**Palm-sized indoor video drone**

**Who and why**
- Our buyer is a hobby brand that sells ready-to-fly FPV drones and their spares online. It reorders every quarter and drops models whose spares cost too much.
- Its pilots race through living rooms and sports halls wearing video goggles. They hit walls and furniture on every flight.

**Product**
- A four-rotor drone with guarded propellers and live 1080p digital video, running on one lithium cell (1S, 3.8 V).

**Targets**
- 20,000 a year.
- At most 115 mm wide over the guard and 65 mm high with antenna and battery.
- At most 60 g ready to fly.
- 0.07 h (about four minutes) of flight at 26 W average.
- Full-throttle lift of at least three times flying weight.
- Camera tilt set by the pilot, from level to at least 30° up.
- Flies on after hitting a wall guard-first at 3 m/s.
- Indoor air, dry or humid, 0 to 35 °C.
- Control at 2.4 GHz and video at 5.8 GHz, fit for EU and US radio approval.

**Must fit parts that pilots already own**
- Propellers: 40 mm, pushed on a 1.5 mm shaft.
- Motor foot: three M1.4 on a 6.6 mm circle.
- Boards: four M2 on a 25.5 mm square.
- Camera: 14 mm wide, M2 side screws.
- Battery: 61 × 16 × 7 mm, 0.5 Ah, A30 plug.
- Antenna: 3.3 mm rubber stem, U.FL lead.

**Cost**
- Works cost at most USD 90 with battery.
- The part that takes the knocks must cost us under USD 2 as a spare.

**Making**
- We have electronics assembly, moulding for plastics and rubber, machining, presswork and coil winding. Carbon routing, die casting, laser cutting, printing, heat treatment and plating are within easy reach, as are the usual catalogue suppliers.

The designer's answer:

**1. What the brief loads onto the aircraft**

- Lift: three times the 60 g limit is 180 g, or 45 g a rotor.
- Wall hit: 0.5 × 0.060 kg × (3 m/s)² = 0.27 J. If the guard gives 3 mm, the aircraft stops at 3² / (2 × 0.003) = 1,500 m/s². The 3 mm is my assumption.
- At that rate, about 30 g of boards, battery and frame push with 45 N, or 11 N on each arm.

**2. Boards turned 45° keep the arms short**

The width limit allows arms up to 49 mm from centre to motor. I use 39 mm, which gives 100.6 mm over the guard.

The 30 mm video board decides this. Turned 45° to the flight direction, it shows each propeller a flat edge, 4.1 mm clear of the disc. Set square, its corners reach 20.6 mm from the centre, while the discs start at 19.1 mm and the blade tips would strike the board's nuts. Keeping the same gap would then take 44.6 mm arms and 108.5 mm of width. That fits the brief, but an arm's bend grows with the cube of its length, here by half.

**3. A soft guard on a stiff plate**

- One polypropylene moulding for frame and guard is the cheapest layout. Its arms would be about a quarter as stiff as glass-filled nylon.
- All in glass-filled nylon, the guard would crack where it should bend.
- A plate routed from carbon sheet would still need the guard, and is cut one by one, which works against the cost aim.

So there are two mouldings. The guard is PP and carries camera and antenna. The plate is PA6-GF30, 2 mm thick. The motor screws clamp both, and the guard is the cheap spare.

A rib 1.4 mm deep under each arm raises a 5 mm wide section from 3.3 to about 8.7 mm⁴. If the hit comes square to an arm, its 11 N at 27.7 mm from the root give 305 N mm. Over 2 × 5.6² / 6 = 10.5 mm³ at the root, that is 29 MPa, against roughly 100 MPa at which the moist plastic breaks. This holds if the four arms share the push evenly, which has to be worked out.

**4. Keeping the blades inside the guard**

The band is 1.5 mm thick and 9.9 mm tall, with 1.2 mm between its wall and the tips. The propeller's hub starts 10.8 mm above the plate and is 5 mm high. The rim, at 16 mm, clears its top by 0.2 mm, so the level blades of propellers that pilots own run inside the band. A 4.6 mm band, with its rim at 10.7 mm, would leave them above it. Our own blades slope down 7°, which puts the middle of each tip 6.3 mm below the rim.

Under the same push, the taller band bends less than half as far as a 4.6 mm one. The wall test must show whether it still gives the 3 mm that I assume.

The front lobes reach at least 0.7 mm further than the lens at its worst tilt and focus, so a flat wall meets the guard first while the aircraft is level.

**5. Motors: torque, flux and grip**

- Each propeller is estimated to take 2.7 mN m at 45,000 rpm and to lift about 52 g. The motor's peak is 3 mN m.
- The winding is 18,000 rpm/V, so an ampere gives 60 / (2π × 18,000) = 0.53 mN m before losses. I allow 6.4 A.
- The rotor runs outside the stator and drives the propeller directly. One twelve-pole ring magnet replaces twelve loose ones, which saves 880,000 placements a year.
- The steel ring behind it has a 0.55 mm wall, to stay below saturation at about 1.6 T.
- Two 1.5 × 4 × 1.2 ball bearings carry the shaft. A flange above and a clip with a shim below hold it, with 0.05 mm of end play.
- The propeller bore is 1.42 ± 0.035 mm, so it grips the 1.5 mm shaft by 0.045 mm at least.

**6. Battery flat underneath**

On edge, the cell would add 9 mm to the 63.5 mm height and break the 65 mm limit. It lies flat in a PP cradle and slides in from behind to a stop. A sponge pad, squeezed from 5 to 3.4 mm, holds it in flight, with no strap to fasten. A hard backward hit could slide it out of that grip, so a PP catch stands 0.5 mm behind it. Its two arms snap over lugs on the cradle, and the plug passes through its window.

At 1,500 m/s² the 12.5 g cell pushes on the catch with 19 N, or 9.4 N on each side of the window. At 4.8 mm from the arms, over 4.4 × 1.9² / 6 = 2.6 mm³, that is 17 MPa, against about 30 MPa at which PP yields. The blow after 0.5 mm of play comes on top and has to be added before release.

**7. Two boards, one floating**

The 19 mm video processor takes 361 of the 900 mm² on its board's top face, so the flight controller gets its own board underneath. Silicone grommets carry the controller, as its inertial sensor must not feel the rotors. Steel sleeves inside them let the spacers tighten metal on metal. The video board is clamped firmly on top, where the propellers' air cools it and its copper-covered processor.

**8. Camera and antenna**

- The camera pivots on two M2 screws that clamp it between 1.6 mm cheeks. A third screw runs in an arc slot and stops the tilt at 0 and 35°.
- The camera holds the 1080p sensor behind an M7 lens. A lock ring fixes the focus.
- The video antenna stands in a collar on a tower at the guard's rear, gripped by its rubber stem.
- The control aerial is a 31 mm wire, a quarter wave at 2.4 GHz. It runs forward under the camera, away from the video antenna.

**9. Wiring for 28 A**

- Full throttle draws 4 × 6.4 A plus about 2 A for video. The A30 plug bears 30 A in bursts and 15 A lasting, against 7 A in flight.
- A 30 A fuse is soldered to the plug's positive pole, so that it guards the whole lead. It bears the 28 A of full throttle. A shrink sleeve round fuse and leads takes the pull.
- Motor leads are soldered, as no plug of this size bears 6.4 A.
- Six wires join the boards through a plug with two 2 A contacts a pole. The video board takes 2.4 A at most.
- A 26-way micro coaxial cable runs to the camera.

**10. Making**

- Injection moulded: guard, cradle and battery catch (PP), plate (PA6-GF30), propellers (PA6), camera housing, back and lock ring (PBT-GF30). The guard needs a slide for each cheek, and its leaning antenna collar is drilled after moulding; the catch needs a slide for each of its three windows. The plate is gated at its centre, so that the fibres lie along the arms.
- Turned: motor bases and bell caps from aluminium bar, then milled; flux rings from steel tube.
- Cold headed, hardened and ground: shafts.
- Stamped and pressed: chip cover.
- Compression moulded: grommets. Die-cut: battery pad.
- Assembled in house: three circuit boards and the windings.
- Bought: stator cores, magnets, bearings, clips, screws, inserts, lens, antenna, connectors, fuse and battery.

**11. Assembly and service**

1. Build the motors. Balance each bell before it goes into its bearings.
2. Lay the plate in the guard. Line each motor's foot up with the screw holes by hand: the pads are flat, as beads to centre it would keep out feet without scallops. Drive three screws from below.
3. Fit pad, cradle, stack screws, standoffs and sleeves.
4. Solder the motor leads to the controller, lower it on its grommets and add the spacers.
5. Pass the antenna lead through the tower, plug antenna and supply into the video board, and fit four nuts.
6. Fit the camera and its cable.
7. Press on the propellers with a pin under each shaft, so that the push bypasses the bearings. Slide in the battery, snap the catch on behind it and push in the plug.

To change a guard, take off the camera, the twelve motor screws and the video board's nuts. The motor leads stay soldered.

To change the battery, pull out the plug by its sleeve, spread each arm of the catch by 1 mm with a fingernail and draw it off. The lugs are square in front, so a pull alone doesn't free it.

**12. Check against the brief**

| Target | Verdict |
|---|---|
| Width 115 mm | Met: 100.6 mm |
| Height 65 mm | Met: 63.5 mm |
| Mass 60 g | To be weighed: 52 g, perhaps 57 g with every piece and wire and 0.5 g for longer cheeks. In both, the band's upper 5.3 mm takes 380 × 1.5 × 5.3 mm of PP at 0.9 g/cm³ = 2.7 g, the catch 0.5 g and the fuse 0.3 g |
| 0.07 h at 26 W | Missed if a fifth of the charge is kept back (0.058 h); 1.9 Wh / 26 W = 0.073 h only with the cell run empty. Will you accept 0.058 h, or 1.52 Wh / 0.07 h = 21.7 W on average? |
| Lift three times weight | To be tested: about 210 g estimated, 3.7 times 57 g |
| Tilt 0 to 30° | Met: 0 to 35° |
| Wall at 3 m/s | Missed for the lens until the cheeks reach past it, as said below; the rest is to be tested. The battery has its catch because, in a hit 30° off the tail, where the guard still meets a flat wall before the antenna, a full bounce would slide it by up to 0.5 × 0.0125 kg × (2 × 3 m/s × cos 30°)² / 7 N = 24 mm, to the edge of the pad; 7 N is my lowest estimate of the pad's grip |
| Dry or humid air, 0 to 35 °C | To be tested, with wall hits at 0 °C, where PP is most brittle, and in warm humid air, which softens the nylon plate |
| 1080p video, radio approval | To be tested |
| Parts pilots own | Met: all six interfaces are kept. The flat pads take a motor's foot with or without scallops, and the rim stands 16 − 10.8 − 5 = 0.2 mm above the top of a 5 mm propeller hub, so level blades run inside the band |
| USD 90, guard under USD 2 | Not costed; served by the one-piece guard, ring magnet and headed shaft |
| 20,000 a year | Processes chosen for it |

Weak spots, all still open:

- Blades 0.8 mm thick mould well in nylon but cost lift. A cautious estimate is only 90 g, which would miss the target. Under 3 × 57 = 171 g on test, bought propellers with thinner blades must replace them and pass the same test.
- The video board has no heat sink. On the ground it must stay in standby or have a fan. The controller enforces standby whenever the rotors stop, as the board could burn a finger; its heat must be measured with a picture for take-off still running.
- The antenna stands 18 mm behind the guard, so a backward hit lands on it. Whether the tower bears that has to be worked out; if it doesn't, the tower must be strengthened or moved forward.
- If the guard gives 3 mm in a wall hit, the lens touches the wall as well. With the nose down, it can touch first. The guard's cheeks must reach past it; how far, and whether they then show in the picture, has to be worked out.
- Pressing a propeller on takes a hard push, so pilots need the pin, too, and it must be packed with the aircraft.
- A guard change means lifting the video board, because the antenna plugs in underneath. Is that simple enough for your pilots?
- A short circuit could start a fire, which is why the battery lead has a fuse. How fast this cell blows it must be tested. A fault that draws less than 30 A doesn't blow it, and one a little above may empty the cell first, at 40 A in 0.5 × 3,600 / 40 = 45 s; there the controller only measures voltage and current and warns the pilot. Whether an electronic cut-off at the plug must close that gap has to be settled before release.
- At 28 A the cell gives 56 times its hourly capacity, so full throttle is for bursts of about 5 s. The controller then cuts back to the plug's lasting 15 A.

The model that follows doesn't have the longer cheeks yet. Its release waits for them, your answers on flight time and guard changes, the decision on an electronic cut-off, the costing, the propeller test, trials of the fuse and of both controller limits, and every other test and check named above.

design.py (build123d, millimetres) builds the pieces and their assembly, and ends with product, the parts list, where each made piece names the folder of its shop programs. Its other words: bodies: what moves as one, the first standing still; joins: how the copies of a body hold; joints: a tree, each at 0 in the pose drawn; stops: copies that meet at the end of a range; cables: drawn only; order: each copy with the way it comes from, and how far; show: about six seconds of the product at work; yearly: how many are made in a year; spec: the ratings, loads, sizes and flows of such a product; drives: what moves each axis; balances: it walks, flies, swims or balances; tolerances: datums, sizes and fits that matter, by piece. Part 1 of 2:

FILE: design.py
"""1S FPV whoop with a digital video kit. The nose points to -y; the aircraft stands on its battery cradle."""

import math
from functools import cache

from build123d import *


UP = (Align.CENTER, Align.CENTER, Align.MIN)
DOWN = (Align.CENTER, Align.CENTER, Align.MAX)


def sin(degrees):
    return math.sin(math.radians(degrees))


def cos(degrees):
    return math.cos(math.radians(degrees))


def tan(degrees):
    return math.tan(math.radians(degrees))


def both_sides(half):
    """A closed outline from its right half."""
    return [*half, *((-x, y) for x, y in reversed(half))]


# ---------------------------------------------------------------- layout
ARM = 39  # centre to motor: a 78 diagonal
MOTOR_XY = ARM * cos(45)
STACK = 25.5  # whoop board pattern, M2
STACK_HOLE = 2.2
PLATE_Z, PLATE_T = 11.5, 2
DECK = PLATE_Z + PLATE_T
ROTORS = {"rear left": (45, 1), "rear right": (135, -1), "front right": (225, 1), "front left": (315, -1)}  # arm's bearing; 1 turns anticlockwise

# ---------------------------------------------------------------- base plate
ARM_ROOT_W, ARM_TIP_W, ARM_ROOT_R = 5.6, 4.4, 1.3
EAR_R, EAR_FLANK = 2.4, 22  # the flank's angle to the board's edge
PAD_REACH, PAD_TIP, PAD_NOTCH, PAD_R, PAD_NOTCH_R = 7, 1.8, 1.5, 0.8, 1.1
CUTOUT_BASE, CUTOUT_APEX, CUTOUT_W, CUTOUT_R = 6.9, 3, 13, 0.55
MOTOR_PCD, MOTOR_SCREW_D, MOTOR_SCREW_HOLE = 6.6, 1.4, 1.6  # whoop motor foot: three M1.4 on a 6.6 circle
MOTOR_PITCH, MOTOR_SCREWS = 0.3, (0, 120, 240)
CLIP_ROOM = 3.4  # under each shaft
KEEL_H, KEEL_W, KEEL_DRAFT, KEEL_RUN_OUT = 1.4, 1.6, 3, 5  # a rib under each arm
KEEL_RING, KEEL_RING_W = 9.4, 2.4  # the ribs meet in a ring round the cut-outs
SPRUE_D, SPRUE_H = 2, 0.7  # what the cutter leaves of the sprue

# ---------------------------------------------------------------- guard
GUARD_TOP, BAND_H, BAND_T, BAND_EDGE, BAND_DRAFT = DECK + 16, 9.9, 1.5, 0.3, 1  # the rim clears the top of a propeller's hub, so that level blades run inside it too
GUARD_BOTTOM = GUARD_TOP - BAND_H
SHOULDER = GUARD_TOP - BAND_EDGE  # the band's widest line
BAND_LEAN = (SHOULDER - GUARD_BOTTOM) * tan(BAND_DRAFT)
LOBE_R, SIDE_X, FRONT_Y, REAR_R = 21.2, 44.2, 37.5, 15
REAR_RISE = math.sqrt((LOBE_R + REAR_R) ** 2 - MOTOR_XY**2)  # from the rear motors to the centre of the hollow arc
HUB_R, HUB_T, HUB_BLEND = 6.3, 1.4, 1.5
PIP_D, PIP_H, PIP_LEAD_IN, PIP_BORE = CLIP_ROOM - 0.4, 0.7, 0.2, 2  # centres each hub under its pad, and is open under the shaft
STRUT_ANGLE, STRUT_W, STRUT_T, STRUT_DRAFT, STRUT_FROM, STRUT_FLAT = 60, 3, 1.7, 2, 4, 12
RAMP_X, RAMP_H = 4.4, 1.4  # from the front bar up to each cheek
CHEEK_X, CHEEK_T, CHEEK_R, CHEEK_DRAFT, CHEEK_FLARE = 7, 1.6, 2.5, 0.6, 0.7  # 14 mm nano camera mount
CHEEK_FRONT, CHEEK_REAR, GUSSET_T = -48.6, -37.9, 1.2
PIVOT_Y, PIVOT_Z, PIVOT_HOLE = -40.3, GUARD_TOP + 10.6, 2.2
STOP_BELOW, STOP_BEHIND, STOP_SLOT = 5.5, 0.7, 1.4  # from the pivot: a screw in the camera runs in an arc slot of the right cheek
TOWER_LEAN, COLLAR_Y, COLLAR_Z, COLLAR_FOOT = 30, 53.8, GUARD_TOP + 15, GUARD_TOP + 7.8
TOWER_FOOT = [(6, 37.6), (11, 41.6), (11, 42.6), (4, 43.5)]  # half the outline on the band
TOWER_HEAD = [(1.6, -3), (3.2, -1.2), (3.2, 1.6), (1.6, 3)]  # half the collar, about the antenna
TOWER_HOLLOW = [(5.3, 40.2), (8.6, 43.5), (8.6, 52)]  # behind the legs
TOWER_HOLLOW_TOP = [(3.3, 46.2), (5.4, 48.8), (5.4, 54)]
LEG_ROOT = [(6.3, 38), (10.8, 41.6), (10.8, 42.5), (8.2, 42.8), (6.1, 40.7)]  # a knee under each leg runs down into the band
LEG_KEEL = [(7, 38.5), (9.6, 40.4), (9.4, 40.7), (8.2, 39.7), (6.9, 38.8)]
WINDOW = [(6.2, 33), (5.9, 39.4), (3.9, 43.9), (2.5, 45.7), (1, 46.4)]
SILL_H, SILL_ARC, SHUT_OFF = 0.8, 60, 3  # the band rises to a sill between the tower's legs

# ---------------------------------------------------------------- motor, size 1102; z from the plate
BELL_D, BELL_Z, BELL_TOP, BELL_SEAT = 13, 4.9, 9.4, 10.8
RING_T, RING_H = 0.55, 4  # the wall carries the magnets' flux at about 1.6 T
RING_ID = BELL_D - 2 * RING_T
CAP_Z = BELL_Z + RING_H
CAP_SPIGOT, CAP_RECESS_D, CAP_CONE_D, CAP_HUB_D, CAP_EDGE = 1, 11.2, 11.4, 4, 0.2
SPOKES, SPOKE_W, CAP_WINDOW_IN, CAP_WINDOW_OUT, CAP_WINDOW_R = 3, 1.5, 2.4, 5.55, 1.05
SHAFT_D, SHAFT_Z, SHAFT_TOP, SHAFT_CHAMFER = 1.5, -1.4, 13.9, 0.2
FLANGE_D, CAP_LEAD_IN = 2.2, 0.2  # the cap is pressed down to a flange of the shaft, which lies on the upper bearing
GROOVE_D, CLIP_D, CLIP_T = 1.2, 2.9, 0.3  # DIN 6799 size 1.2
GROOVE_W = 0.4  # the narrowest blade, in place of the standard's 0.34
SHAFT_PRESS, RING_PRESS, BEARING_PRESS = 0.02, 0.05, 0.01
FOOT_D, FOOT_T, SCALLOP_D, SCALLOP_AT = 9.6, 2, 6, 6.4
SEAT_D, SEAT_H, TUBE_D, TUBE_TOP, TUBE_BORE, LEAD_IN = 5.8, 1, 5, 8.4, 3.4, 0.15
BEARING_D, BEARING_W, BEARING_SINK = 4, 1.2, 0.2  # 681X
SHIM_D, SHIM_T, END_PLAY = 2.2, 0.2, 0.05  # the shim is picked to leave this play
STATOR_D, STATOR_Z, STATOR_H, TEETH = 10.6, 5.6, 2.1, 9  # 13 interlocked sheets of 0.15; all sizes are over the core's epoxy coat
STATOR_BORE, YOKE_D, TOOTH_W, SHOE_T, SLOT_GAP, SLOT_R = TUBE_D + 0.04, 6.3, 1.1, 0.5, 0.9, 0.18
COIL_IN, COIL_OUT, COIL_T = 3.3, 4.55, 0.6
MAGNET_T, MAGNET_H, GLUE = 0.48, 2.3, 0.02  # one ring of twelve poles, against the cap's spigot

# ---------------------------------------------------------------- propeller, 40 mm; z from the bell
PROP_HUB_D, PROP_HUB_H, BLADES = 4.4, 5, 3
PROP_GRIP, PROP_BORE_BAND = 0.08, 0.035  # the bore lies this far under the shaft, plus or minus the band, and stays tight as the nylon swells
PROP_PITCH, PITCH_FROM = 40, 11
BLADE_ROOT_Z, BLADE_DROOP = 1.1, 7  # the blades leave the hub's foot and slope down, so that their tips run well inside the band
BLADE = [(1.5, -1.4, 1.4, 1.4), (4.5, -1.9, 1.8, 1.1), (8, -2.7, 2.5, 0.9), (12, -3.4, 3.1, 0.8), (16, -3.4, 2.8, 0.8), (18.5, -2.9, 1.9, 0.8), (19.8, -2, 0.8, 0.7)]  # radius, trailing edge, leading edge, thickness
BLADE_EDGE, BLADE_CAMBER = 0.4, 0.06

# ---------------------------------------------------------------- board stack; x and y along the boards' edges
STANDOFF_D, STANDOFF_H, SPACER_H = 4.5, 1.5, 2  # each post: a round standoff, the grommet, and a hexagon spacer under the video board
SLEEVE_D, SLEEVE_BORE, SLEEVE_L = 2.5, 2.1, 4.2  # inside the grommet: spacer and nut tighten on metal
GROMMET_D, GROMMET_NECK, GROMMET_FOOT = 4.5, 3.5, 0.8  # as fitted
GROMMET_SQUEEZE = (0.1, 0.35)  # of its foot and its head, set by the sleeve
FC_W, FC_T, FC_EAR_R, FC_BLEND = 28, 0.8, 2.75, 1  # flight controller; it floats 0.8 or more clear of plate and video board
FC_Z = DECK + STANDOFF_H + GROMMET_FOOT
VTX_W, VTX_T, VTX_R = 30, 1.2, 1.5
VTX_Z = DECK + STANDOFF_H + SLEEVE_L + SPACER_H
VTX_TOP = VTX_Z + VTX_T
SOC_AT, SOC_W, SOC_H, DIE_W = (4.3, 0.3), 19, 1.4, 9
COVER_T, COVER_RISE, COVER_CROWN, COVER_FOOT, COVER_R = 0.4, 0.7, 11.8, 14.2, 1.2
CAMERA_SOCKET_AT, CAMERA_SOCKET = (2.7, -12), (12.6, 2.2, 1.1)  # 26-way micro coaxial, 0.4 pitch
SH_DEPTH, SH_H, SH_FRONT = 4.3, 2.9, 2.6  # JST SH, 1.0 pitch; the mouth lies SH_FRONT from its origin
SUPPLY_SOCKET, SUPPLY_FRONT, SUPPLY_WAYS, SUPPLY_PITCH = (9, 4.5, 1.4), 2.5, 6, 1.2  # Molex Pico-EZmate; the wires leave SUPPLY_FRONT from its origin
SUPPLY_PLUG, SUPPLY_FLOOR, SUPPLY_KEY, SUPPLY_LEAD_IN = (7.6, 3.9, 1.3), 0.25, 0.6, 0.3  # the plug is pressed flat into the socket
SUPPLY_SOCKET_AT, USB_SOCKET_AT, ANTENNA_SOCKET_AT = (-12.2, -5.85), (11.8, 1), (12.2, 8)  # under the video board
PHASE_AT, PHASE_PITCH, PHASE_HOLE = 9.7, 3, 0.6  # the motor leads are soldered in, as no plug of this size bears 6.4 A
PHASE_SHIFT = (2, 1.8, -1.9, -1)  # along each edge, anticlockwise
FC_USB_AT = (10.6, -6.5)  # on top, beside the video board's
BATTERY_HOLES, BATTERY_HOLE_D = [(8, 12), (4.4, 12)], 1.9
HARNESS_HOLES, WIRE_HOLE_D = [(-12.8, -3.25 - 1.25 * k) for k in range(6)], 0.6
AERIAL_AT, AERIAL_D, AERIAL_L = (-8.8, -12.8), 0.5, 31  # a quarter wave at 2.4 GHz

# ---------------------------------------------------------------- camera, 14 x 14 x 17; z along the lens from the pivot
TILT, TILT_MOST = 25, 35
CAMERA_W, CAMERA_H, CAMERA_R = 13.6, 14, 0.6
LENS_FRONT, LENS_D, LENS_HEAD, LENS_NECK_D, LENS_THREAD, LENS_PITCH, LENS_REAR = 8, 8, 3.1, 7.4, 7, 0.35, -1
LENS_RIM, LENS_RECESS, GLASS_D = 0.6, 0.8, 2.8
LOCK_D, LOCK_H, LOCK_FLUTES, FLUTE_D = 8.8, 1.3, 36, 0.45
HOUSING_BACK, HOUSING_LEDGE, HOUSING_FACE, HOUSING_TUBE = -3, -1.4, 0.6, 2.4
FOCUS = 0.4  # the lens screws in or out by this much, and the ring locks it
LENS_SHOULDER = HOUSING_TUBE + LOCK_H + FOCUS
FACE_W, FACE_FOOT_W, LENS_TUBE_D, RIB_W = 9.6, 12.4, 8.8, 2.6
BOSS_D, INSERT_D, INSERT_L, TIP_ROOM = 4.9, 3, 2.5, 0.5  # the pivot bosses are thickened round their brass inserts
SENSOR_ROOM, SENSOR_ROOM_DEPTH, FILTER_W, FILTER_T, SENSOR = (8.2, 8), 1.5, 7.6, 0.3, (7.4, 5.8, 0.8)
SENSOR_BOARD_T = 0.8
CORNER, PEG_D, CASE_SCREW_D, CASE_SCREW_L, CASE_PILOT = 5.1, 1, 1.2, 6, (0.95, 3.1)
STOP_SCREW_L, STOP_PILOT_L, STOP_BOSS_D, STOP_BOSS_L, STOP_DRAFT = 5, 3.8, 2.6, 4.5, 0.07  # the cheek's draft thickens it by STOP_DRAFT a side there
BACK_Z = HOUSING_BACK - SENSOR_BOARD_T
BACK_RIM, BACK_DEPTH, BACK_WALL, BACK_HUMP = 2.6, 5.2, 0.9, (11.4, 6.6)
BACK_VENT, BACK_WINDOW = (7, 1.4), (9.4, 2.6)
PIVOT_SCREW_D, PIVOT_SCREW_L, PIVOT_SCREW_HEAD = 2, 4, (3.8, 1.3, 1.3)  # the head's diameter, height and key

# ---------------------------------------------------------------- antenna, bought tuned, with its radiator undrawn; z along the stem from the collar's top
STEM_D, STEM_BELOW, STEM_GRIP = 3.3, 22, 0.3  # the rubber sleeve is squeezed in the collar
COLLAR_L, COLLAR_D, COLLAR_POCKET, COLLAR_LEAD_IN = 5.5, 5.6, 4.8, 0.3
NECK_Z, NECK_D, NECK_TOP_D, NECK_STEP = 4.4, 4.6, 6.4, (0.4, 1)
DOME_Z, DOME_D, DOME_H, DOME_R, DOME_WALL = 6.9, 13.2, 12.2, 2, 1.1
DOME_FOOT, DOME_LIP = 1.4, 1.4

# ---------------------------------------------------------------- battery and cradle
CELL, CELL_R, CELL_Y = (16, 61, 7), 1.5, -1
STRAP_T, HOOP_T, HOOP_W, HOOP_Y, BAR_W = 1.1, 1.1, 3.6, 9, 4
CRADLE_T, BAY_PLAY, FENCE_Z, FENCE_DRAFT = 1.5, 0.4, 3.5, 0.6  # a fence runs along both sides of the cell and round its nose, which it stops
BAY_TOP, BAY_W, BAY_FRONT = STRAP_T + CELL[2] + BAY_PLAY, CELL[0] + BAY_PLAY, CELL_Y - CELL[1] / 2
LUG_Y, LUG_L, LUG_H, LUG_OUT = 15, 2.5, 3.5, 1.1  # on both sides of the cradle, for the battery catch
CATCH_Z, CATCH_H, CATCH_ARM, CATCH_WALL, CATCH_PLAY = 1.3, 8.6, 1.2, 2, 0.5  # the catch stands this play behind the cell
POST_BOSS_D, POST_BOSS_TOP_D, HEAD_ROOM = 6.2, 5, 4.3
FOAM_D, FOAM_T = 14, 5  # firm sponge, squeezed by 32% (22% by a 6.5 cell): about 11 N press the cell on the straps, and it slides at 7 to 12 N


# ================================================================ airframe
def guard_plan(grow):
    """The guard's inner face seen from above, moved outward by grow."""
    r, side, front = LOBE_R + grow, SIDE_X + grow, FRONT_Y + grow
    share = r / (LOBE_R + REAR_R)
    nose = (MOTOR_XY - math.sqrt(r**2 - (front - MOTOR_XY) ** 2), -front)
    waist = MOTOR_XY - math.sqrt(r**2 - (side - MOTOR_XY) ** 2)
    tail = (MOTOR_XY * (1 - share), MOTOR_XY + REAR_RISE * share)
    with BuildSketch() as plan:
        with BuildLine():
            Line((-nose[0], nose[1]), nose)
            for s in (1, -1):
                ThreePointArc((s * nose[0], nose[1]), (s * MOTOR_XY, -MOTOR_XY - r), (s * side, -waist))
                Line((s * side, -waist), (s * side, waist))
                ThreePointArc((s * side, waist), (s * MOTOR_XY, MOTOR_XY + r), (s * tail[0], tail[1]))
            ThreePointArc(tail, (0, MOTOR_XY + REAR_RISE - REAR_R + grow), (-tail[0], tail[1]))
        make_face()
    return plan.sketch


def outline(points):
    with BuildSketch() as sketch:
        Polygon(*points, align=None)
    return sketch.sketch


def turned(points):
    """A half section (radius, z), for a revolve about z."""
    return Plane.XZ * outline(points)


def bowl_profile(depth):
    """A strut's curve, depth under its upper face, closed round the motor's axis."""
    r, z = LOBE_R - BAND_LEAN + depth * BAND_T / STRUT_T, PLATE_Z - depth
    with BuildSketch(Plane.XZ) as profile:
        with BuildLine():
            Polyline((r, GUARD_BOTTOM), (0, GUARD_BOTTOM), (0, z), (STRUT_FLAT, z))
            TangentArc((STRUT_FLAT, z), (r, GUARD_BOTTOM), tangent=(1, 0))
        make_face()
    return profile.sketch


@cache
def guard_room():
    """What the band encloses."""
    with BuildPart() as room:
        loft([Pos(0, 0, z) * guard_plan(grow) for z, grow in ((GUARD_BOTTOM, -BAND_LEAN), (SHOULDER, 0), (GUARD_TOP, BAND_EDGE))], ruled=True)
    return room.part


@cache
def guard_bowl():
    """The room over one hub and its struts."""
    with BuildPart() as bowl:
        revolve(Rot(0, 0, 180) * bowl_profile(0), Axis.Z)
    return bowl.part


def guard_hub():
    """The seat under one motor pad, with its two struts; +x points outward."""
    low, keel = PLATE_Z - HUB_T, PLATE_Z - STRUT_T
    flare = (GUARD_BOTTOM - keel) * tan(STRUT_DRAFT)
    with BuildPart() as hub:
        for angle in (STRUT_ANGLE, -STRUT_ANGLE):
            with BuildSketch(Plane.YZ.rotated((0, 0, angle)).offset(STRUT_FROM)):
                Polygon(*both_sides([(STRUT_W / 2, keel), (STRUT_W / 2 + flare, GUARD_BOTTOM)]), align=None)
            extrude(amount=LOBE_R + 2 * BAND_T)
        revolve(Rot(0, 0, 180) * bowl_profile(STRUT_T), Axis.Z, mode=Mode.INTERSECT)
        add(guard_bowl(), mode=Mode.SUBTRACT)
        with BuildSketch(Plane.XY.offset(low)) as seat:
            Circle(HUB_R)
            for angle in (STRUT_ANGLE, -STRUT_ANGLE):
                Rectangle(HUB_R + 2 * HUB_BLEND, STRUT_W, rotation=angle, align=(Align.MIN, Align.CENTER))
            fillet(seat.vertices().filter_by(lambda v: abs(math.hypot(v.X, v.Y) - HUB_R) < 0.01 and abs(v.Y) > 0.01), HUB_BLEND)
        extrude(amount=HUB_T)
        revolve(turned([(0, PLATE_Z), (PIP_D / 2, PLATE_Z), (PIP_D / 2, PLATE_Z + PIP_H - PIP_LEAD_IN), (PIP_D / 2 - PIP_LEAD_IN, PLATE_Z + PIP_H), (0, PLATE_Z + PIP_H)]), Axis.Z)
        with BuildSketch(Plane.XY.offset(low)):
            with PolarLocations(MOTOR_PCD / 2, 3):
                Circle(MOTOR_SCREW_HOLE / 2)
            Circle(PIP_BORE / 2)
        extrude(amount=HUB_T + PIP_H, mode=Mode.SUBTRACT)
    return hub.part


def guard_cheek():
    """The camera's left cheek, with its flared foot."""
    top = PIVOT_Z + CHEEK_R + 1
    lean = lambda z: (PIVOT_Z - z) * tan(CHEEK_DRAFT)
    with BuildPart() as cheek:
        with BuildSketch(Plane.YZ):
            with BuildLine():
                tip = CenterArc((PIVOT_Y, PIVOT_Z), CHEEK_R, 2, 150)
                Polyline(tip @ 1, (CHEEK_FRONT, GUARD_TOP), (CHEEK_REAR + 0.2, GUARD_TOP), tip @ 0)
            make_face()
            with Locations((PIVOT_Y, PIVOT_Z)):
                Circle(PIVOT_HOLE / 2, mode=Mode.SUBTRACT)
        extrude(amount=2 * CHEEK_X)
        with BuildSketch(Plane.XZ):
            outer = CHEEK_X + CHEEK_T
            Polygon((CHEEK_X - lean(GUARD_TOP), GUARD_TOP), (outer + lean(GUARD_TOP), GUARD_TOP), (outer + lean(top), top), (CHEEK_X - lean(top), top), align=None)
        extrude(amount=-CHEEK_FRONT + 1, mode=Mode.INTERSECT)
        with BuildSketch(Plane.XZ.offset(-CHEEK_REAR + 1.2)):
            Polygon((outer - 0.2, GUARD_TOP), (outer + CHEEK_FLARE, GUARD_TOP), (outer - 0.2, GUARD_TOP + CHEEK_FLARE + 0.2), align=None)
        extrude(amount=CHEEK_REAR - CHEEK_FRONT - 2)
        with BuildSketch(Plane.XZ.offset(FRONT_Y + BAND_EDGE)):
            Polygon((RAMP_X, GUARD_TOP), (CHEEK_X + 0.2, GUARD_TOP), (CHEEK_X + 0.2, GUARD_TOP + RAMP_H), align=None)
        extrude(amount=BAND_T - 2 * BAND_EDGE)
    return cheek.part


ON_COLLAR = Pos(0, COLLAR_Y, COLLAR_Z) * Rot(-TOWER_LEAN, 0, 0)


@cache
def tower_window():
    with BuildPart() as window:
        with BuildSketch(Plane.XY.offset(SHOULDER)):
            Polygon(*both_sides(WINDOW), align=None)
        extrude(amount=COLLAR_Z - SHOULDER, taper=-SHUT_OFF)
    return window.part


@cache
def tower_hollow():
    with BuildPart() as hollow:
        loft([Pos(0, 0, SHOULDER) * outline(both_sides(TOWER_HOLLOW)), Pos(0, 0, COLLAR_FOOT) * outline(both_sides(TOWER_HOLLOW_TOP))], ruled=True)
        with BuildSketch(Plane(ON_COLLAR).offset(-COLLAR_L)):  # the collar ends square to the antenna
            with Locations((0, -COLLAR_POCKET / 2)):
                Rectangle(COLLAR_POCKET, 2 * COLLAR_POCKET, align=(Align.CENTER, Align.MIN))
        extrude(amount=COLLAR_L, dir=(0, 0, -1))
    return hollow.part


def guard_tower():
    with BuildPart() as tower:
        loft([Pos(0, 0, SHOULDER) * outline(both_sides(TOWER_FOOT)), ON_COLLAR * outline(both_sides(TOWER_HEAD))], ruled=True)
        with Locations(ON_COLLAR):
            Cylinder(COLLAR_D / 2, COLLAR_L, align=DOWN)
        add(tower_hollow(), mode=Mode.SUBTRACT)
        add(tower_window(), mode=Mode.SUBTRACT)
    return tower.part


def tower_sill():
    front, back = REAR_R - BAND_EDGE, REAR_R - BAND_T + BAND_EDGE
    with BuildPart() as sill:
        revolve(Rot(0, 0, -90 - SILL_ARC / 2) * turned([(back, GUARD_TOP), (front, GUARD_TOP), (front - 0.2, GUARD_TOP + SILL_H), (back + 0.1, GUARD_TOP + SILL_H)]), Axis.Z, SILL_ARC)
    return Pos(0, MOTOR_XY + REAR_RISE) * sill.part


def stop_slot():
    """The stop screw's way from level to full tilt; drawn on (y, z)."""
    radius = math.hypot(STOP_BELOW, STOP_BEHIND)
    level, play = -math.degrees(math.atan2(STOP_BELOW, STOP_BEHIND)), math.degrees(((STOP_SLOT - CASE_SCREW_D) / 2 - 0.02) / radius)
    with BuildSketch() as slot:
        SlotArc(CenterArc((PIVOT_Y, PIVOT_Z), radius, level - TILT_MOST + play, TILT_MOST - 2 * play), STOP_SLOT)
    return slot.sketch


def at_arm(bearing, z=0):
    return Rot(0, 0, bearing) * Pos(ARM, 0, z)


@cache
def guard_moulding():
    with BuildPart() as guard:
        loft([Pos(0, 0, z) * guard_plan(BAND_T + grow) for z, grow in ((GUARD_BOTTOM, -BAND_LEAN), (SHOULDER, 0), (GUARD_TOP, -BAND_EDGE))], ruled=True)
        with BuildSketch(Plane.XY.offset(GUARD_TOP)):  # gussets under the cheeks
            inner, nose = CHEEK_X - 0.2, -MOTOR_XY - LOBE_R - BAND_T + 0.4
            Polygon((inner, CHEEK_FRONT - 0.2), (MOTOR_XY - 1, nose), (MOTOR_XY - 1, -FRONT_Y - 0.1), (inner, -FRONT_Y - 0.1), align=None)
            mirror(about=Plane.YZ)
        extrude(amount=-GUSSET_T)
        add(guard_room(), mode=Mode.SUBTRACT)
        cheek = guard_cheek()
        add([cheek, cheek.mirror(Plane.YZ)])
        extrude(Plane.YZ.offset(-CHEEK_X + 0.5) * stop_slot(), -CHEEK_T - 1, mode=Mode.SUBTRACT)
        knee = loft([Pos(0, 0, GUARD_BOTTOM + 0.3) * outline(LEG_KEEL), Pos(0, 0, SHOULDER) * outline(LEG_ROOT)], ruled=True, mode=Mode.PRIVATE)
        add([guard_tower(), knee, knee.mirror(Plane.YZ)])
        add(tower_sill())
        with Locations(*[at_arm(bearing) for bearing, _ in ROTORS.values()]):
            add(guard_hub())
    return guard.part


@cache
def make_guard():
    r = (STEM_D - STEM_GRIP) / 2
    with BuildPart() as guard:
        add(guard_moulding())
        with Locations(ON_COLLAR):
            CounterSinkHole(r, r + COLLAR_LEAD_IN, 2 * COLLAR_L, 90)
    return guard.part


def plate_plan():
    """Four arms along x and y, with an ear for the board stack between each two."""
    ear = Vector(STACK / 2, STACK / 2)
    flank = ear + Vector(sin(90 - EAR_FLANK), -cos(90 - EAR_FLANK)) * EAR_R
    root = (flank.X - (flank.Y - ARM_ROOT_W / 2) * tan(EAR_FLANK), ARM_ROOT_W / 2)
    neck = ARM - PAD_REACH
    half = [root, (neck, ARM_TIP_W / 2), (ARM - PAD_TIP, PAD_REACH), (ARM, PAD_REACH - PAD_NOTCH), (ARM + PAD_TIP, PAD_REACH), (ARM + PAD_REACH, PAD_TIP)]
    quarter = [(flank.X, -flank.Y), *((x, -y) for x, y in half), (ARM + PAD_REACH - PAD_NOTCH, 0), *reversed(half), (flank.X, flank.Y)]
    with BuildSketch() as plan:
        with BuildLine() as edge:
            FilletPolyline(*quarter, radius=[ARM_ROOT_R, 3, *[PAD_R, PAD_NOTCH_R, PAD_R, PAD_R, PAD_NOTCH_R, PAD_R, PAD_R, PAD_NOTCH_R, PAD_R], 3, ARM_ROOT_R])
            ThreePointArc(flank, ear + Vector(cos(45), sin(45)) * EAR_R, (flank.Y, flank.X))
            first = edge.edges()
            for turn in (90, 180, 270):
                add([e.rotate(Axis.Z, turn) for e in first])
        make_face()
    return plan.sketch


def plate_cutout():
    with BuildSketch() as cutout:
        Polygon((CUTOUT_APEX, 0), (CUTOUT_BASE, -CUTOUT_W / 2), (CUTOUT_BASE, CUTOUT_W / 2), align=None)
        fillet(cutout.vertices(), CUTOUT_R)
    return cutout.sketch


def plate_keel():
    """The rib under the arm along +x; it runs out short of the guard's hub."""
    lean, end = KEEL_H * tan(KEEL_DRAFT), ARM - HUB_R - 0.4
    with BuildPart() as keel:
        with BuildSketch(Plane.YZ.offset(KEEL_RING)):
            Polygon(*both_sides([(KEEL_W / 2 - lean, -KEEL_H), (KEEL_W / 2, 0)]), align=None)
        extrude(amount=end - KEEL_RING)
        with BuildSketch(Plane.XZ):
            Polygon((end, 0), (end - KEEL_RUN_OUT, -KEEL_H), (end, -KEEL_H), align=None)
        extrude(amount=KEEL_W, both=True, mode=Mode.SUBTRACT)
    return keel.part


@cache
def make_base_plate():
    with BuildPart() as plate:
        extrude(plate_plan(), PLATE_T, dir=(0, 0, 1))
        with BuildSketch():
            with PolarLocations(0, 4):
                add(plate_cutout())
            with GridLocations(STACK, STACK, 2, 2):
                Circle(STACK_HOLE / 2)
            with PolarLocations(ARM, 4):
                Circle(CLIP_ROOM / 2)
                with PolarLocations(MOTOR_PCD / 2, 3):
                    Circle(MOTOR_SCREW_HOLE / 2)
        extrude(amount=PLATE_T, mode=Mode.SUBTRACT)
        inner, outer, lean = KEEL_RING - KEEL_RING_W / 2, KEEL_RING + KEEL_RING_W / 2, KEEL_H * tan(KEEL_DRAFT)
        revolve(Rot(0, 0, 45) * turned([(inner, 0), (inner + lean, -KEEL_H), (outer - lean, -KEEL_H), (outer, 0)]), Axis.Z)
        with PolarLocations(0, 4):
            add(plate_keel())
        with Locations((0, 0, PLATE_T)):
            Cylinder(SPRUE_D / 2, SPRUE_H, align=UP)
    return plate.part


def bay_section(grow):
    lean = (BAY_TOP - STRAP_T + grow) * tan(1)
    return outline(both_sides([(BAY_W / 2 + grow, STRAP_T - grow), (BAY_W / 2 + grow + lean, BAY_TOP)]))


def hoop_slice(y):
    """The slice that a hoop is cut from; it widens upward."""
    with BuildPart() as wedge:
        with BuildSketch(Plane.YZ), Locations((y, 0)):
            Polygon(*both_sides([(HOOP_W / 2, 0), (HOOP_W / 2 + BAY_TOP * tan(SHUT_OFF), BAY_TOP)]), align=None)
        extrude(amount=CELL[0], both=True)
    return wedge.part


def hoop_room(y):
    """What one hoop encloses."""
    with BuildPart() as room:
        add(hoop_slice(y))
        extrude(Plane.XZ * bay_section(0), 2 * HOOP_Y, both=True, mode=Mode.INTERSECT)
    return room.part


@cache
def make_battery_cradle():
    """Two hoops and a fence with its end stop, under four bosses; takes a 61 x 16 x 7 cell."""
    post, side = STACK * cos(45), BAY_W / 2 + HOOP_T
    rear, corner = post + BAR_W / 2, (Align.CENTER, Align.MAX)
    with BuildPart() as cradle:
        for y in (-HOOP_Y, HOOP_Y):
            add(hoop_slice(y))
        extrude(Plane.XZ * bay_section(HOOP_T), 2 * HOOP_Y, both=True, mode=Mode.INTERSECT)
        with BuildSketch(Plane.XY.offset(BAY_TOP)) as fence:
            with Locations((0, rear)):
                Rectangle(2 * side, rear - BAY_FRONT + HOOP_T, align=corner)
                Rectangle(BAY_W, rear - BAY_FRONT, align=corner, mode=Mode.SUBTRACT)
            fillet(fence.vertices().group_by(Axis.Y)[1], 0.6)
            fillet(fence.vertices().group_by(Axis.Y)[0], 0.6 + HOOP_T)
        extrude(amount=BAY_TOP - FENCE_Z, dir=(0, 0, -1), taper=FENCE_DRAFT)
        with BuildSketch(Plane.XY.offset(BAY_TOP)):  # a lug on each side, square in front and ramped behind
            Polygon((side - 0.5, LUG_Y), (side + LUG_OUT, LUG_Y), (side + LUG_OUT, LUG_Y + 0.8), (side, LUG_Y + LUG_L), (side - 0.5, LUG_Y + LUG_L), align=None)
            mirror(about=Plane.YZ)
        extrude(amount=LUG_H, dir=(0, 0, -1))
        add([hoop_room(y) for y in (-HOOP_Y, HOOP_Y)], mode=Mode.SUBTRACT)
        with BuildSketch(Plane.XY.offset(BAY_TOP)):
            with GridLocations(1, 2 * post, 1, 2):
                Rectangle(2 * side, BAR_W)
            with GridLocations(post + BAY_W / 2, 1, 2, 1):
                Rectangle(post - BAY_W / 2, BAR_W)
        extrude(amount=CRADLE_T)
        with Locations((0, 0, BAY_TOP)), PolarLocations(post, 4):
            Cone(POST_BOSS_D / 2, POST_BOSS_TOP_D / 2, PLATE_Z - BAY_TOP, align=UP)
            Cylinder(HEAD_ROOM / 2, STACK_SCREW_Z - BAY_TOP, align=UP, mode=Mode.SUBTRACT)
            Cylinder(STACK_HOLE / 2, PLATE_Z - BAY_TOP, align=UP, mode=Mode.SUBTRACT)
    return cradle.part


@cache
def make_battery_catch():
    """A wall behind the cell, with a window for the plug, on two arms that snap over the cradle's lugs."""
    inner, front, back = BAY_W / 2 + HOOP_T + 0.1, LUG_Y - 2, CELL_Y + CELL[1] / 2 + CATCH_PLAY
    edge = (Align.CENTER, Align.MIN)
    with BuildPart() as catch:
        with BuildSketch(Plane.XY.offset(CATCH_Z)) as plan:
            with Locations((0, front)):
                Rectangle(2 * (inner + CATCH_ARM), back + CATCH_WALL - front, align=edge)
                Rectangle(2 * inner, back - front, align=edge, mode=Mode.SUBTRACT)
            fillet(plan.vertices().group_by(Axis.Y)[1], 0.6)
            fillet(plan.vertices().group_by(Axis.Y)[-1], 0.6 + CATCH_ARM)
        extrude(amount=CATCH_H, taper=FENCE_DRAFT)
        with Locations((0, LUG_Y, BAY_TOP + 0.2)):
            Box(4 * inner, LUG_L + 0.3, LUG_H + 0.4, align=(Align.CENTER, Align.MIN, Align.MAX), mode=Mode.SUBTRACT)
        with Locations((0, back, STRAP_T + CELL[2] / 2)):
            Box(A30_BODY[0] + 0.6, 4 * CATCH_WALL, A30_BODY[2] + 0.6, mode=Mode.SUBTRACT)
    return catch.part


@cache
def make_battery_pad():
    with BuildPart() as pad:
        Cylinder(FOAM_D / 2, FOAM_T, align=UP)
    return pad.part


# ================================================================ motor
@cache
def make_motor_base():
    """A bearing tube on a three-lobed foot; the tube is necked over the screws."""
    tube, seat, neck = TUBE_D / 2, (BEARING_D - BEARING_PRESS) / 2, STATOR_Z - SEAT_H
    lower, upper = BEARING_SINK + BEARING_W, TUBE_TOP - BEARING_W
    with BuildPart() as base:
        revolve(turned([
            (seat + LEAD_IN, 0), (FOOT_D / 2, 0), (FOOT_D / 2, FOOT_T), (tube, FOOT_T), (tube, neck), (SEAT_D / 2, neck), (SEAT_D / 2, STATOR_Z), (tube, STATOR_Z),
            (tube, TUBE_TOP - LEAD_IN), (tube - LEAD_IN, TUBE_TOP), (seat + LEAD_IN, TUBE_TOP), (seat, TUBE_TOP - LEAD_IN), (seat, upper), (TUBE_BORE / 2, upper),
            (TUBE_BORE / 2, lower), (seat, lower), (seat, LEAD_IN)]), Axis.Z)
        with BuildSketch():
            with PolarLocations(SCALLOP_AT, 3, 60):
                Circle(SCALLOP_D / 2)
            with PolarLocations(MOTOR_PCD / 2, 3):
                Circle(MOTOR_SCREW_D / 2)
        extrude(amount=FOOT_T, mode=Mode.SUBTRACT)
    return base.part


def stator_slot():
    """The room between two teeth, open through the shoes; it lies along +x."""
    half = 180 / TEETH
    with BuildSketch() as slot:
        Circle(STATOR_D / 2 - SHOE_T)
        Circle(YOKE_D / 2, mode=Mode.SUBTRACT)
        apex = TOOTH_W / 2 / sin(half)
        Polygon((apex, 0), (STATOR_D, -(STATOR_D - apex) * tan(half)), (STATOR_D, (STATOR_D - apex) * tan(half)), align=None, mode=Mode.INTERSECT)
        fillet(slot.vertices(), SLOT_R)
        with Locations((STATOR_D / 2, 0)):
            Rectangle(3 * SHOE_T, SLOT_GAP)
    return slot.sketch


@cache
def make_stator_core():
    with BuildPart() as core:
        with BuildSketch():
            Circle(STATOR_D / 2)
            Circle(STATOR_BORE / 2, mode=Mode.SUBTRACT)
            with PolarLocations(0, TEETH, 180 / TEETH):
                add(stator_slot(), mode=Mode.SUBTRACT)
        extrude(amount=STATOR_H)
    return core.part


@cache
def make_stator_winding():
    """Nine coils, and the cross-overs that join them underneath."""
    with BuildPart() as winding:
        for k in range(TEETH):
            with BuildSketch(Plane.YZ.rotated((0, 0, 360 * k / TEETH)).offset(COIL_IN)):
                with Locations((0, STATOR_H / 2)):
                    RectangleRounded(TOOTH_W + 2 * COIL_T, STATOR_H + 2 * COIL_T, COIL_T)
                    Rectangle(TOOTH_W, STATOR_H, mode=Mode.SUBTRACT)
            extrude(amount=COIL_OUT - COIL_IN)
        with BuildSketch(Plane.XY.offset(-COIL_T + 0.1)):
            Circle(COIL_OUT - 0.3)
            Circle(COIL_IN + 0.3, mode=Mode.SUBTRACT)
        extrude(amount=-0.4)
    return winding.part


def ring(outside, inside, height, edge=0.0):
    with BuildPart() as part:
        with BuildSketch():
            Circle(outside / 2)
            Circle(inside / 2, mode=Mode.SUBTRACT)
        extrude(amount=height)
        if edge:
            chamfer([e for e in part.edges().filter_by(GeomType.CIRCLE) if e.radius > inside / 2 + 0.01], edge)
    return part.part


@cache
def make_bearing_outer():
    return ring(BEARING_D, 2.5, BEARING_W, 0.1)


@cache
def make_bearing_inner():
    return ring(2.4, SHAFT_D, BEARING_W)


@cache
def make_shim():
    return ring(SHIM_D, SHAFT_D + 0.05, SHIM_T)


@cache
def make_shaft_clip():
    with BuildPart() as clip:
        with BuildSketch():
            Circle(CLIP_D / 2)
            Circle(GROOVE_D / 2, mode=Mode.SUBTRACT)
            Polygon((0, -0.5), (CLIP_D, -0.7), (CLIP_D, 0.7), (0, 0.5), align=None, mode=Mode.SUBTRACT)
        extrude(amount=CLIP_T)
    return clip.part


@cache
def make_flux_ring():
    return ring(BELL_D, RING_ID, RING_H)


@cache
def make_magnet():
    return ring(RING_ID - 2 * GLUE, RING_ID - 2 * (GLUE + MAGNET_T), MAGNET_H)


def cap_window():
    half = 180 / SPOKES
    with BuildSketch() as window:
        Circle(CAP_WINDOW_OUT)
        Circle(CAP_WINDOW_IN, mode=Mode.SUBTRACT)
        apex = SPOKE_W / 2 / sin(half)
        Polygon((apex, 0), (BELL_D, -(BELL_D - apex) * tan(half)), (BELL_D, (BELL_D - apex) * tan(half)), align=None, mode=Mode.INTERSECT)
        fillet(window.vertices(), CAP_WINDOW_R)
    return window.sketch


@cache
def make_bell_cap():
    """z = 0 is the shoulder that sits on the flux ring."""
    rim, hub, spigot, bore = BELL_TOP - CAP_Z, BELL_SEAT - CAP_Z, (RING_ID + RING_PRESS) / 2, (SHAFT_D - SHAFT_PRESS) / 2
    with BuildPart() as cap:
        revolve(turned([
            (bore, CAP_LEAD_IN), (bore + CAP_LEAD_IN, 0), (CAP_RECESS_D / 2, 0), (CAP_RECESS_D / 2, -CAP_SPIGOT), (spigot - 0.1, -CAP_SPIGOT), (spigot, -CAP_SPIGOT + 0.1), (spigot, 0), (BELL_D / 2, 0),
            (BELL_D / 2, rim - CAP_EDGE), (BELL_D / 2 - CAP_EDGE, rim), (CAP_CONE_D / 2, rim), (CAP_HUB_D / 2, hub), (bore, hub)]), Axis.Z)
        with BuildSketch():
            with PolarLocations(0, SPOKES):
                add(cap_window())
        extrude(amount=hub, mode=Mode.SUBTRACT)
    return cap.part


GROOVE_Z = BEARING_SINK - END_PLAY - SHIM_T - CLIP_T  # the groove's lower flank


@cache
def make_motor_shaft():
    r, c = SHAFT_D / 2, SHAFT_CHAMFER
    with BuildPart() as shaft:
        revolve(turned([
            (0, SHAFT_Z), (r - c, SHAFT_Z), (r, SHAFT_Z + c), (r, GROOVE_Z), (GROOVE_D / 2, GROOVE_Z), (GROOVE_D / 2, GROOVE_Z + GROOVE_W), (r, GROOVE_Z + GROOVE_W),
            (r, TUBE_TOP), (FLANGE_D / 2, TUBE_TOP), (FLANGE_D / 2, CAP_Z), (r, CAP_Z), (r, SHAFT_TOP - c), (r - c, SHAFT_TOP), (0, SHAFT_TOP)]), Axis.Z)
    return shaft.part


# ================================================================ propeller
def blade_line(radius, trailing, leading, swell=0.0):
    """Tail, crown and nose of a section's camber line as (y, z), with the crown raised by swell. The pitch eases off toward the hub."""
    rise = (leading - trailing) * PROP_PITCH / (2 * math.pi * max(radius, PITCH_FROM))
    level = BLADE_ROOT_Z - (radius - BLADE[0][0]) * tan(BLADE_DROOP)
    tail, nose = Vector(trailing, level - rise / 2), Vector(leading, level + rise / 2)
    across = Vector(-rise, leading - trailing)
    return tail, (tail + nose) / 2 + across * BLADE_CAMBER + across.normalized() * swell, nose


def blade_section(radius, trailing, leading, thickness):
    """A thin cambered section between two arcs, with a land at each edge."""
    tail, _, nose = blade_line(radius, trailing, leading)
    land = Vector(0, BLADE_EDGE / 2 / (nose - tail).normalized().X)
    with BuildSketch(Plane.YZ.offset(radius)) as section:
        with BuildLine():
            Line(tail + land, tail - land)
            ThreePointArc(tail - land, blade_line(radius, trailing, leading, -thickness / 2)[1], nose - land)
            Line(nose - land, nose + land)
            ThreePointArc(nose + land, blade_line(radius, trailing, leading, thickness / 2)[1], tail + land)
        make_face()
    return section.sketch


@cache
def make_propeller_ccw():
    bore = (SHAFT_D - PROP_GRIP) / 2
    with BuildPart() as blade:
        loft([blade_section(*row) for row in BLADE])
    with BuildPart() as propeller:
        with PolarLocations(0, BLADES):
            add(blade.part)
        revolve(Rot(0, 0, 60) * turned([
            (bore + 0.2, 0), (PROP_HUB_D / 2 + 0.05, 0), (PROP_HUB_D / 2 - 0.05, PROP_HUB_H - 0.2), (PROP_HUB_D / 2 - 0.25, PROP_HUB_H), (bore, PROP_HUB_H), (bore, 0.3)]), Axis.Z)
    return propeller.part


@cache
def make_propeller_cw():
    with BuildPart() as propeller:
        add(mirror(make_propeller_ccw(), Plane.XZ, mode=Mode.PRIVATE))
    return propeller.part


# ================================================================ board stack
EDGES = [Rot(0, 0, 90 * k) * Pos(0, shift) for k, shift in enumerate(PHASE_SHIFT)]  # a speed controller for each rotor; +x points to its edge


def controller_plan():
    with BuildSketch() as plan:
        Rectangle(FC_W, FC_W)
        with GridLocations(STACK, STACK, 2, 2):
            Circle(FC_EAR_R)
        fillet([v for v in plan.vertices() if abs(max(abs(v.X), abs(v.Y)) - FC_W / 2) < 0.01], FC_BLEND)
    return plan.sketch


@cache
def make_flight_controller():
    with BuildPart() as board:
        extrude(controller_plan(), FC_T)
        with BuildSketch():
            with GridLocations(STACK, STACK, 2, 2):
                Circle(GROMMET_NECK / 2)
            with Locations(*BATTERY_HOLES):
                Circle(BATTERY_HOLE_D / 2)
            with Locations(*HARNESS_HOLES, AERIAL_AT):
                Circle(WIRE_HOLE_D / 2)
            with Locations(*EDGES), Locations((PHASE_AT, 0)), GridLocations(1, PHASE_PITCH, 1, 3):
                Circle(PHASE_HOLE / 2)
        extrude(amount=FC_T, mode=Mode.SUBTRACT)
    return board.part


@cache
def make_video_board():
    with BuildPart() as board:
        with BuildSketch():
            RectangleRounded(VTX_W, VTX_W, VTX_R)
            with GridLocations(STACK, STACK, 2, 2):
                Circle(STACK_HOLE / 2, mode=Mode.SUBTRACT)
        extrude(amount=VTX_T)
    return board.part


@cache
def make_video_processor():
    with BuildPart() as chip:
        Box(SOC_W, SOC_W, SOC_H, align=UP)
        Box(DIE_W, DIE_W, SOC_H + COVER_RISE, align=UP)
    return chip.part


def cover_emboss(z):
    """The raised centre, as a solid that stands on z."""
    with BuildPart() as emboss:
        with BuildSketch(Plane.XY.offset(z)):
            RectangleRounded(COVER_FOOT, COVER_FOOT, COVER_R + (COVER_FOOT - COVER_CROWN) / 2)
        with BuildSketch(Plane.XY.offset(z + COVER_RISE)):
            RectangleRounded(COVER_CROWN, COVER_CROWN, COVER_R)
        loft(ruled=True)
    return emboss.part


@cache
def make_chip_cover():
    with BuildPart() as cover:
        with BuildSketch():
            RectangleRounded(SOC_W, SOC_W, 0.5)
        extrude(amount=COVER_T)
        add(cover_emboss(COVER_T))
        add(cover_emboss(0), mode=Mode.SUBTRACT)
    return cover.part


@cache
def make_grommet():
    """z = 0 is the standoff's top."""
    r, neck, bore, low, top = GROMMET_D / 2, GROMMET_NECK / 2, SLEEVE_D / 2, -GROMMET_SQUEEZE[0], SLEEVE_L + GROMMET_SQUEEZE[1]
    with BuildPart() as grommet:
        revolve(turned([(bore, low), (r - 0.2, low), (r, low + 0.2), (r, GROMMET_FOOT), (neck, GROMMET_FOOT), (neck, GROMMET_FOOT + FC_T), (r, GROMMET_FOOT + FC_T),
                        (r, top - 0.5), (r - 0.3, top), (bore, top)]), Axis.Z)
    return grommet.part


@cache
def make_standoff():
    return ring(STANDOFF_D, 2, STANDOFF_H, 0.15)


@cache
def make_sleeve():
    return ring(SLEEVE_D, SLEEVE_BORE, SLEEVE_L)


# ================================================================ plugs and sockets; each mouth faces -y, and each stands on z = 0
def socket(width, back, front, height, mouth):
    """A housing with its mouth (width, depth, height) and the rib that keys the plug."""
    with BuildPart() as housing:
        with Locations((0, (back - front) / 2)):
            Box(width, back + front, height, align=UP)
        with Locations((0, mouth[1] / 2 - front, height / 2)):
            Box(*mouth, mode=Mode.SUBTRACT)
        with Locations((0.8, mouth[1] / 2 - front, (height + mouth[2]) / 2)):
            Box(0.4, mouth[1], 0.3, align=DOWN)
    return housing.part


PLUG_PRESS = 0.03
sh_mouth = lambda ways: (ways + 0.8, 3, 1.9)


def supply_plug_plan(width):
    """One corner is notched, and keys the plug."""
    with BuildSketch(Plane.XY.offset(SUPPLY_FLOOR)) as plan:
        with Locations((0, -SUPPLY_FRONT)):
            Rectangle(width, SUPPLY_PLUG[1], align=(Align.CENTER, Align.MIN))
        with Locations((width / 2, SUPPLY_PLUG[1] - SUPPLY_FRONT)):
            Rectangle(2 * SUPPLY_KEY, 2 * SUPPLY_KEY, mode=Mode.SUBTRACT)
    return plan.sketch


@cache
def make_supply_socket():
    """A tray, open toward the wires."""
    with BuildPart() as housing:
        with Locations((0, -SUPPLY_FRONT)):
            Box(*SUPPLY_SOCKET, align=(Align.CENTER, Align.MIN, Align.MIN))
        extrude(supply_plug_plan(SUPPLY_PLUG[0]), SUPPLY_PLUG[2], mode=Mode.SUBTRACT)
        chamfer(housing.edges().group_by(Axis.Z)[-1].filter_by(Axis.Y).sort_by(Axis.X)[1:-1].filter_by(lambda e: e.length > 2 * SUPPLY_KEY), SUPPLY_LEAD_IN)
    return housing.part


@cache
def make_supply_plug():
    with BuildPart() as body:
        extrude(supply_plug_plan(SUPPLY_PLUG[0] + PLUG_PRESS), SUPPLY_PLUG[2])
    return body.part


@cache
def make_usb_socket():
    return socket(6, SH_DEPTH - SH_FRONT, SH_FRONT, SH_H, sh_mouth(4))


COAX_MOUTH, FAN_Y, FAN_H, CAMERA_CABLE_D = (10.4, 1.4, 0.6), -2.5, 3.6, 1.6


@cache
def make_camera_socket():
    width, depth, height = CAMERA_SOCKET
    with BuildPart() as housing:
        Box(width, depth, height, align=UP)
        with Locations((0, (COAX_MOUTH[1] - depth) / 2, height / 2)):
            Box(*COAX_MOUTH, mode=Mode.SUBTRACT)
    return housing.part

@cache
def make_camera_cable_plug():
    """The board end of the camera cable: its flat plug, and the taped fan that rises from it."""
    _, depth, height = CAMERA_SOCKET
    with BuildPart() as body:
        with Locations((0, (COAX_MOUTH[1] - depth) / 2, height / 2)):
            Box(COAX_MOUTH[0] + PLUG_PRESS, *COAX_MOUTH[1:])
        with Locations((0, -depth / 2, height / 2)):
            Box(COAX_MOUTH[0] + 0.4, 1.9, height - 0.2, align=(Align.CENTER, Align.MAX, Align.CENTER))
        for z, x, width, thick in ((0.6, 0, 10.2, 0.8), (1.4, 0.4, 6.4, 0.9), (2.4, 0.7, 3.2, 1.2), (FAN_H, 0.6, CAMERA_CABLE_D + 0.1, CAMERA_CABLE_D)):
            with BuildSketch(Plane.XY.offset(z)):
                with Locations((x, FAN_Y)):
                    Ellipse(width / 2, thick / 2)
        loft()
    return body.part


SENSOR_SOCKET, SENSOR_MOUTH, SENSOR_PLUG_L = (9, 2.2, 1.2), (8, 0.8, 0.8), 5.6


@cache
def make_sensor_socket():
    with BuildPart() as housing:
        Box(*SENSOR_SOCKET, align=UP)
        with Locations((0, 0, SENSOR_SOCKET[2])):
            Box(*SENSOR_MOUTH, align=DOWN, mode=Mode.SUBTRACT)
    return housing.part


@cache
def make_sensor_plug():
    """The camera end of the camera cable."""
    top = SENSOR_SOCKET[2]
    with BuildPart() as body:
        with Locations((0, 0, top)):
            Box(SENSOR_MOUTH[0] + PLUG_PRESS, *SENSOR_MOUTH[1:], align=DOWN)
            Box(8.6, 1.8, 0.8, align=UP)
        for z, width, thick in ((top + 0.8, 8.2, 1), (3.6, 4.4, 1.2), (SENSOR_PLUG_L, CAMERA_CABLE_D + 0.1, CAMERA_CABLE_D)):
            with BuildSketch(Plane.XY.offset(z)):
                Ellipse(width / 2, thick / 2)
        loft()
    return body.part


@cache
def make_antenna_socket():
    """U.FL"""
    with BuildPart() as jack:
        Box(2.6, 2.6, 0.35, align=UP)
        Cylinder(1, 1.25, align=UP)
    return jack.part


UFL_LEAD_Z = 1.35


@cache
def make_antenna_plug():
    """U.FL, 2.0 high when mated; it passes through the tower's collar."""
    with BuildPart() as cap:
        with Locations((0, 0, 0.35)):
            Cylinder(1.15, 1.65, align=UP)
        with Locations((0, -1.6, UFL_LEAD_Z)):
            Box(1.4, 2.4, 1.3)
        Cylinder(1, 1.25, align=UP, mode=Mode.SUBTRACT)
    return cap.part


@cache
def make_receiver_aerial():
    """Soldered into the controller from below; it runs forward under the camera."""
    with BuildPart() as wire:
        with BuildLine():
            FilletPolyline((0, 0, FC_T), (0, 0, -1.6), (-AERIAL_L + 2, 0, -1.6), radius=1.5)
        with BuildSketch(Plane.XY.offset(FC_T)):
            Circle(AERIAL_D / 2)
        sweep()
    return wire.part


# ================================================================ camera
CASE_SCREWS, PEGS = [(CORNER, -CORNER), (-CORNER, CORNER)], [(CORNER, CORNER), (-CORNER, -CORNER)]


def on_pivot(side):
    return Pos(side * CHEEK_X, 0, 0) * Rot(0, side * 90, 0)


def insert_hole(side):
    """The room of a moulded-in insert, and behind it that for the screw's tip."""
    with BuildPart() as hole:
        with Locations(on_pivot(side)):
            Cylinder(INSERT_D / 2, INSERT_L, align=DOWN)
            Cylinder(PIVOT_SCREW_D / 2, INSERT_L + TIP_ROOM, align=DOWN)
    return hole.part


ON_STOP = Pos(STOP_DRAFT - CHEEK_X, -STOP_BELOW, -STOP_BEHIND) * Rot(0, -90, 0)


def stop_pilot():
    with BuildPart() as hole, Locations(ON_STOP):
        Cylinder(CASE_PILOT[0] / 2, STOP_PILOT_L, align=DOWN)
    return hole.part


def side_boss(y, z, width):
    """Round in front, and drafted back to the parting; drawn on (y, z)."""
    with BuildSketch() as boss:
        with BuildLine():
            crown = CenterArc((y, z), width / 2 - 0.1, 0, 180)
            Polyline(crown @ 1, (y - width / 2, HOUSING_BACK), (y + width / 2, HOUSING_BACK), crown @ 0)
        make_face()
    return boss.sketch


@cache
def make_camera_housing():
    with BuildPart() as housing:
        with BuildSketch(Plane.XY.offset(HOUSING_LEDGE)):  # ribs to the four corners
            for turn in (45, -45):
                Rectangle(2 * CAMERA_H, RIB_W + 1.6, rotation=turn)
        with BuildSketch(Plane.XY.offset(HOUSING_FACE)):
            for turn in (45, -45):
                Rectangle(2 * CAMERA_H, RIB_W, rotation=turn)
        loft(ruled=True)
        with BuildSketch(Plane.XY.offset(HOUSING_LEDGE)):
            Rectangle(2 * CAMERA_H, 2 * CAMERA_H)
        extrude(amount=HOUSING_BACK - HOUSING_LEDGE)
        with BuildSketch(Plane.XY.offset(HOUSING_BACK)):
            RectangleRounded(CAMERA_W, CAMERA_H, CAMERA_R)
        extrude(amount=HOUSING_FACE - HOUSING_BACK, taper=1, mode=Mode.INTERSECT)
        with BuildSketch(Plane.XY.offset(HOUSING_LEDGE)):  # the sloping front
            Rectangle(FACE_FOOT_W, FACE_FOOT_W + 0.8)
        with BuildSketch(Plane.XY.offset(HOUSING_FACE)):
            Rectangle(FACE_W, FACE_W)
        loft(ruled=True)
        extrude(Plane.YZ * side_boss(0, 0, BOSS_D), CHEEK_X, both=True)  # for the pivot screws
        extrude(Plane.YZ.offset(STOP_DRAFT - CHEEK_X) * side_boss(-STOP_BELOW, -STOP_BEHIND, STOP_BOSS_D), STOP_BOSS_L, dir=(1, 0, 0))
        with Locations((0, 0, HOUSING_FACE)):
            Cylinder(LENS_TUBE_D / 2, HOUSING_TUBE - HOUSING_FACE, align=UP)
        with BuildSketch(Plane.XY.offset(HOUSING_BACK)):
            RectangleRounded(*SENSOR_ROOM, 0.2)
        extrude(amount=SENSOR_ROOM_DEPTH, mode=Mode.SUBTRACT)
        Cylinder(LENS_THREAD / 2, 4 * HOUSING_TUBE, mode=Mode.SUBTRACT)
        with Locations(*[(x, y, HOUSING_BACK) for x, y in CASE_SCREWS]):
            Cylinder(CASE_PILOT[0] / 2, CASE_PILOT[1], align=UP, mode=Mode.SUBTRACT)
        with Locations(*[(x, y, HOUSING_BACK) for x, y in PEGS]):
            Cylinder(PEG_D / 2, SENSOR_BOARD_T - 0.1, align=DOWN)
        add([insert_hole(1), insert_hole(-1), stop_pilot()], mode=Mode.SUBTRACT)
    return housing.part


@cache
def make_sensor_board():
    with BuildPart() as board:
        with BuildSketch():
            RectangleRounded(CAMERA_W, CAMERA_H, CAMERA_R)
            with Locations(*CASE_SCREWS):
                Circle(CASE_SCREW_D / 2 + 0.1, mode=Mode.SUBTRACT)
            with Locations(*PEGS):
                Circle(PEG_D / 2 + 0.05, mode=Mode.SUBTRACT)
        extrude(amount=SENSOR_BOARD_T)
    return board.part


@cache
def make_camera_back():
    """z = 0 is the rim that lies on the sensor board; the cover rises toward +z."""
    with BuildPart() as back:
        with BuildSketch():
            RectangleRounded(CAMERA_W, CAMERA_H, CAMERA_R)
        extrude(amount=BACK_RIM, taper=1)
        with BuildSketch(Plane.XY.offset(BACK_RIM)):
            RectangleRounded(BACK_HUMP[0] + 1, BACK_HUMP[1], 1)
        extrude(amount=BACK_DEPTH - BACK_RIM, taper=10)
        with BuildSketch():
            RectangleRounded(CAMERA_W - 2 * BACK_WALL, CAMERA_H - 2 * BACK_WALL, 0.4)
            with Locations(*[(x, -y) for x, y in CASE_SCREWS]):
                Circle(2, mode=Mode.SUBTRACT)
        extrude(amount=BACK_RIM - BACK_WALL, mode=Mode.SUBTRACT)
        with BuildSketch():
            RectangleRounded(BACK_HUMP[0] - 1.4, BACK_HUMP[1] - 2.2, 0.4)
        extrude(amount=BACK_DEPTH - BACK_WALL, taper=2, mode=Mode.SUBTRACT)
        with BuildSketch(Plane.XY.offset(BACK_DEPTH)):
            RectangleRounded(*BACK_WINDOW, 0.4)
        extrude(amount=-BACK_WALL, mode=Mode.SUBTRACT)
        with BuildSketch(Plane.YZ):  # a vent in each side
            Trapezoid(BACK_VENT[0], BACK_VENT[1], 85, align=(Align.CENTER, Align.MIN))
        extrude(amount=CAMERA_W, both=True, mode=Mode.SUBTRACT)
        with Locations(*[(x, -y, BACK_RIM) for x, y in CASE_SCREWS]):
            Hole(CASE_SCREW_D / 2 + 0.1)
    return back.part
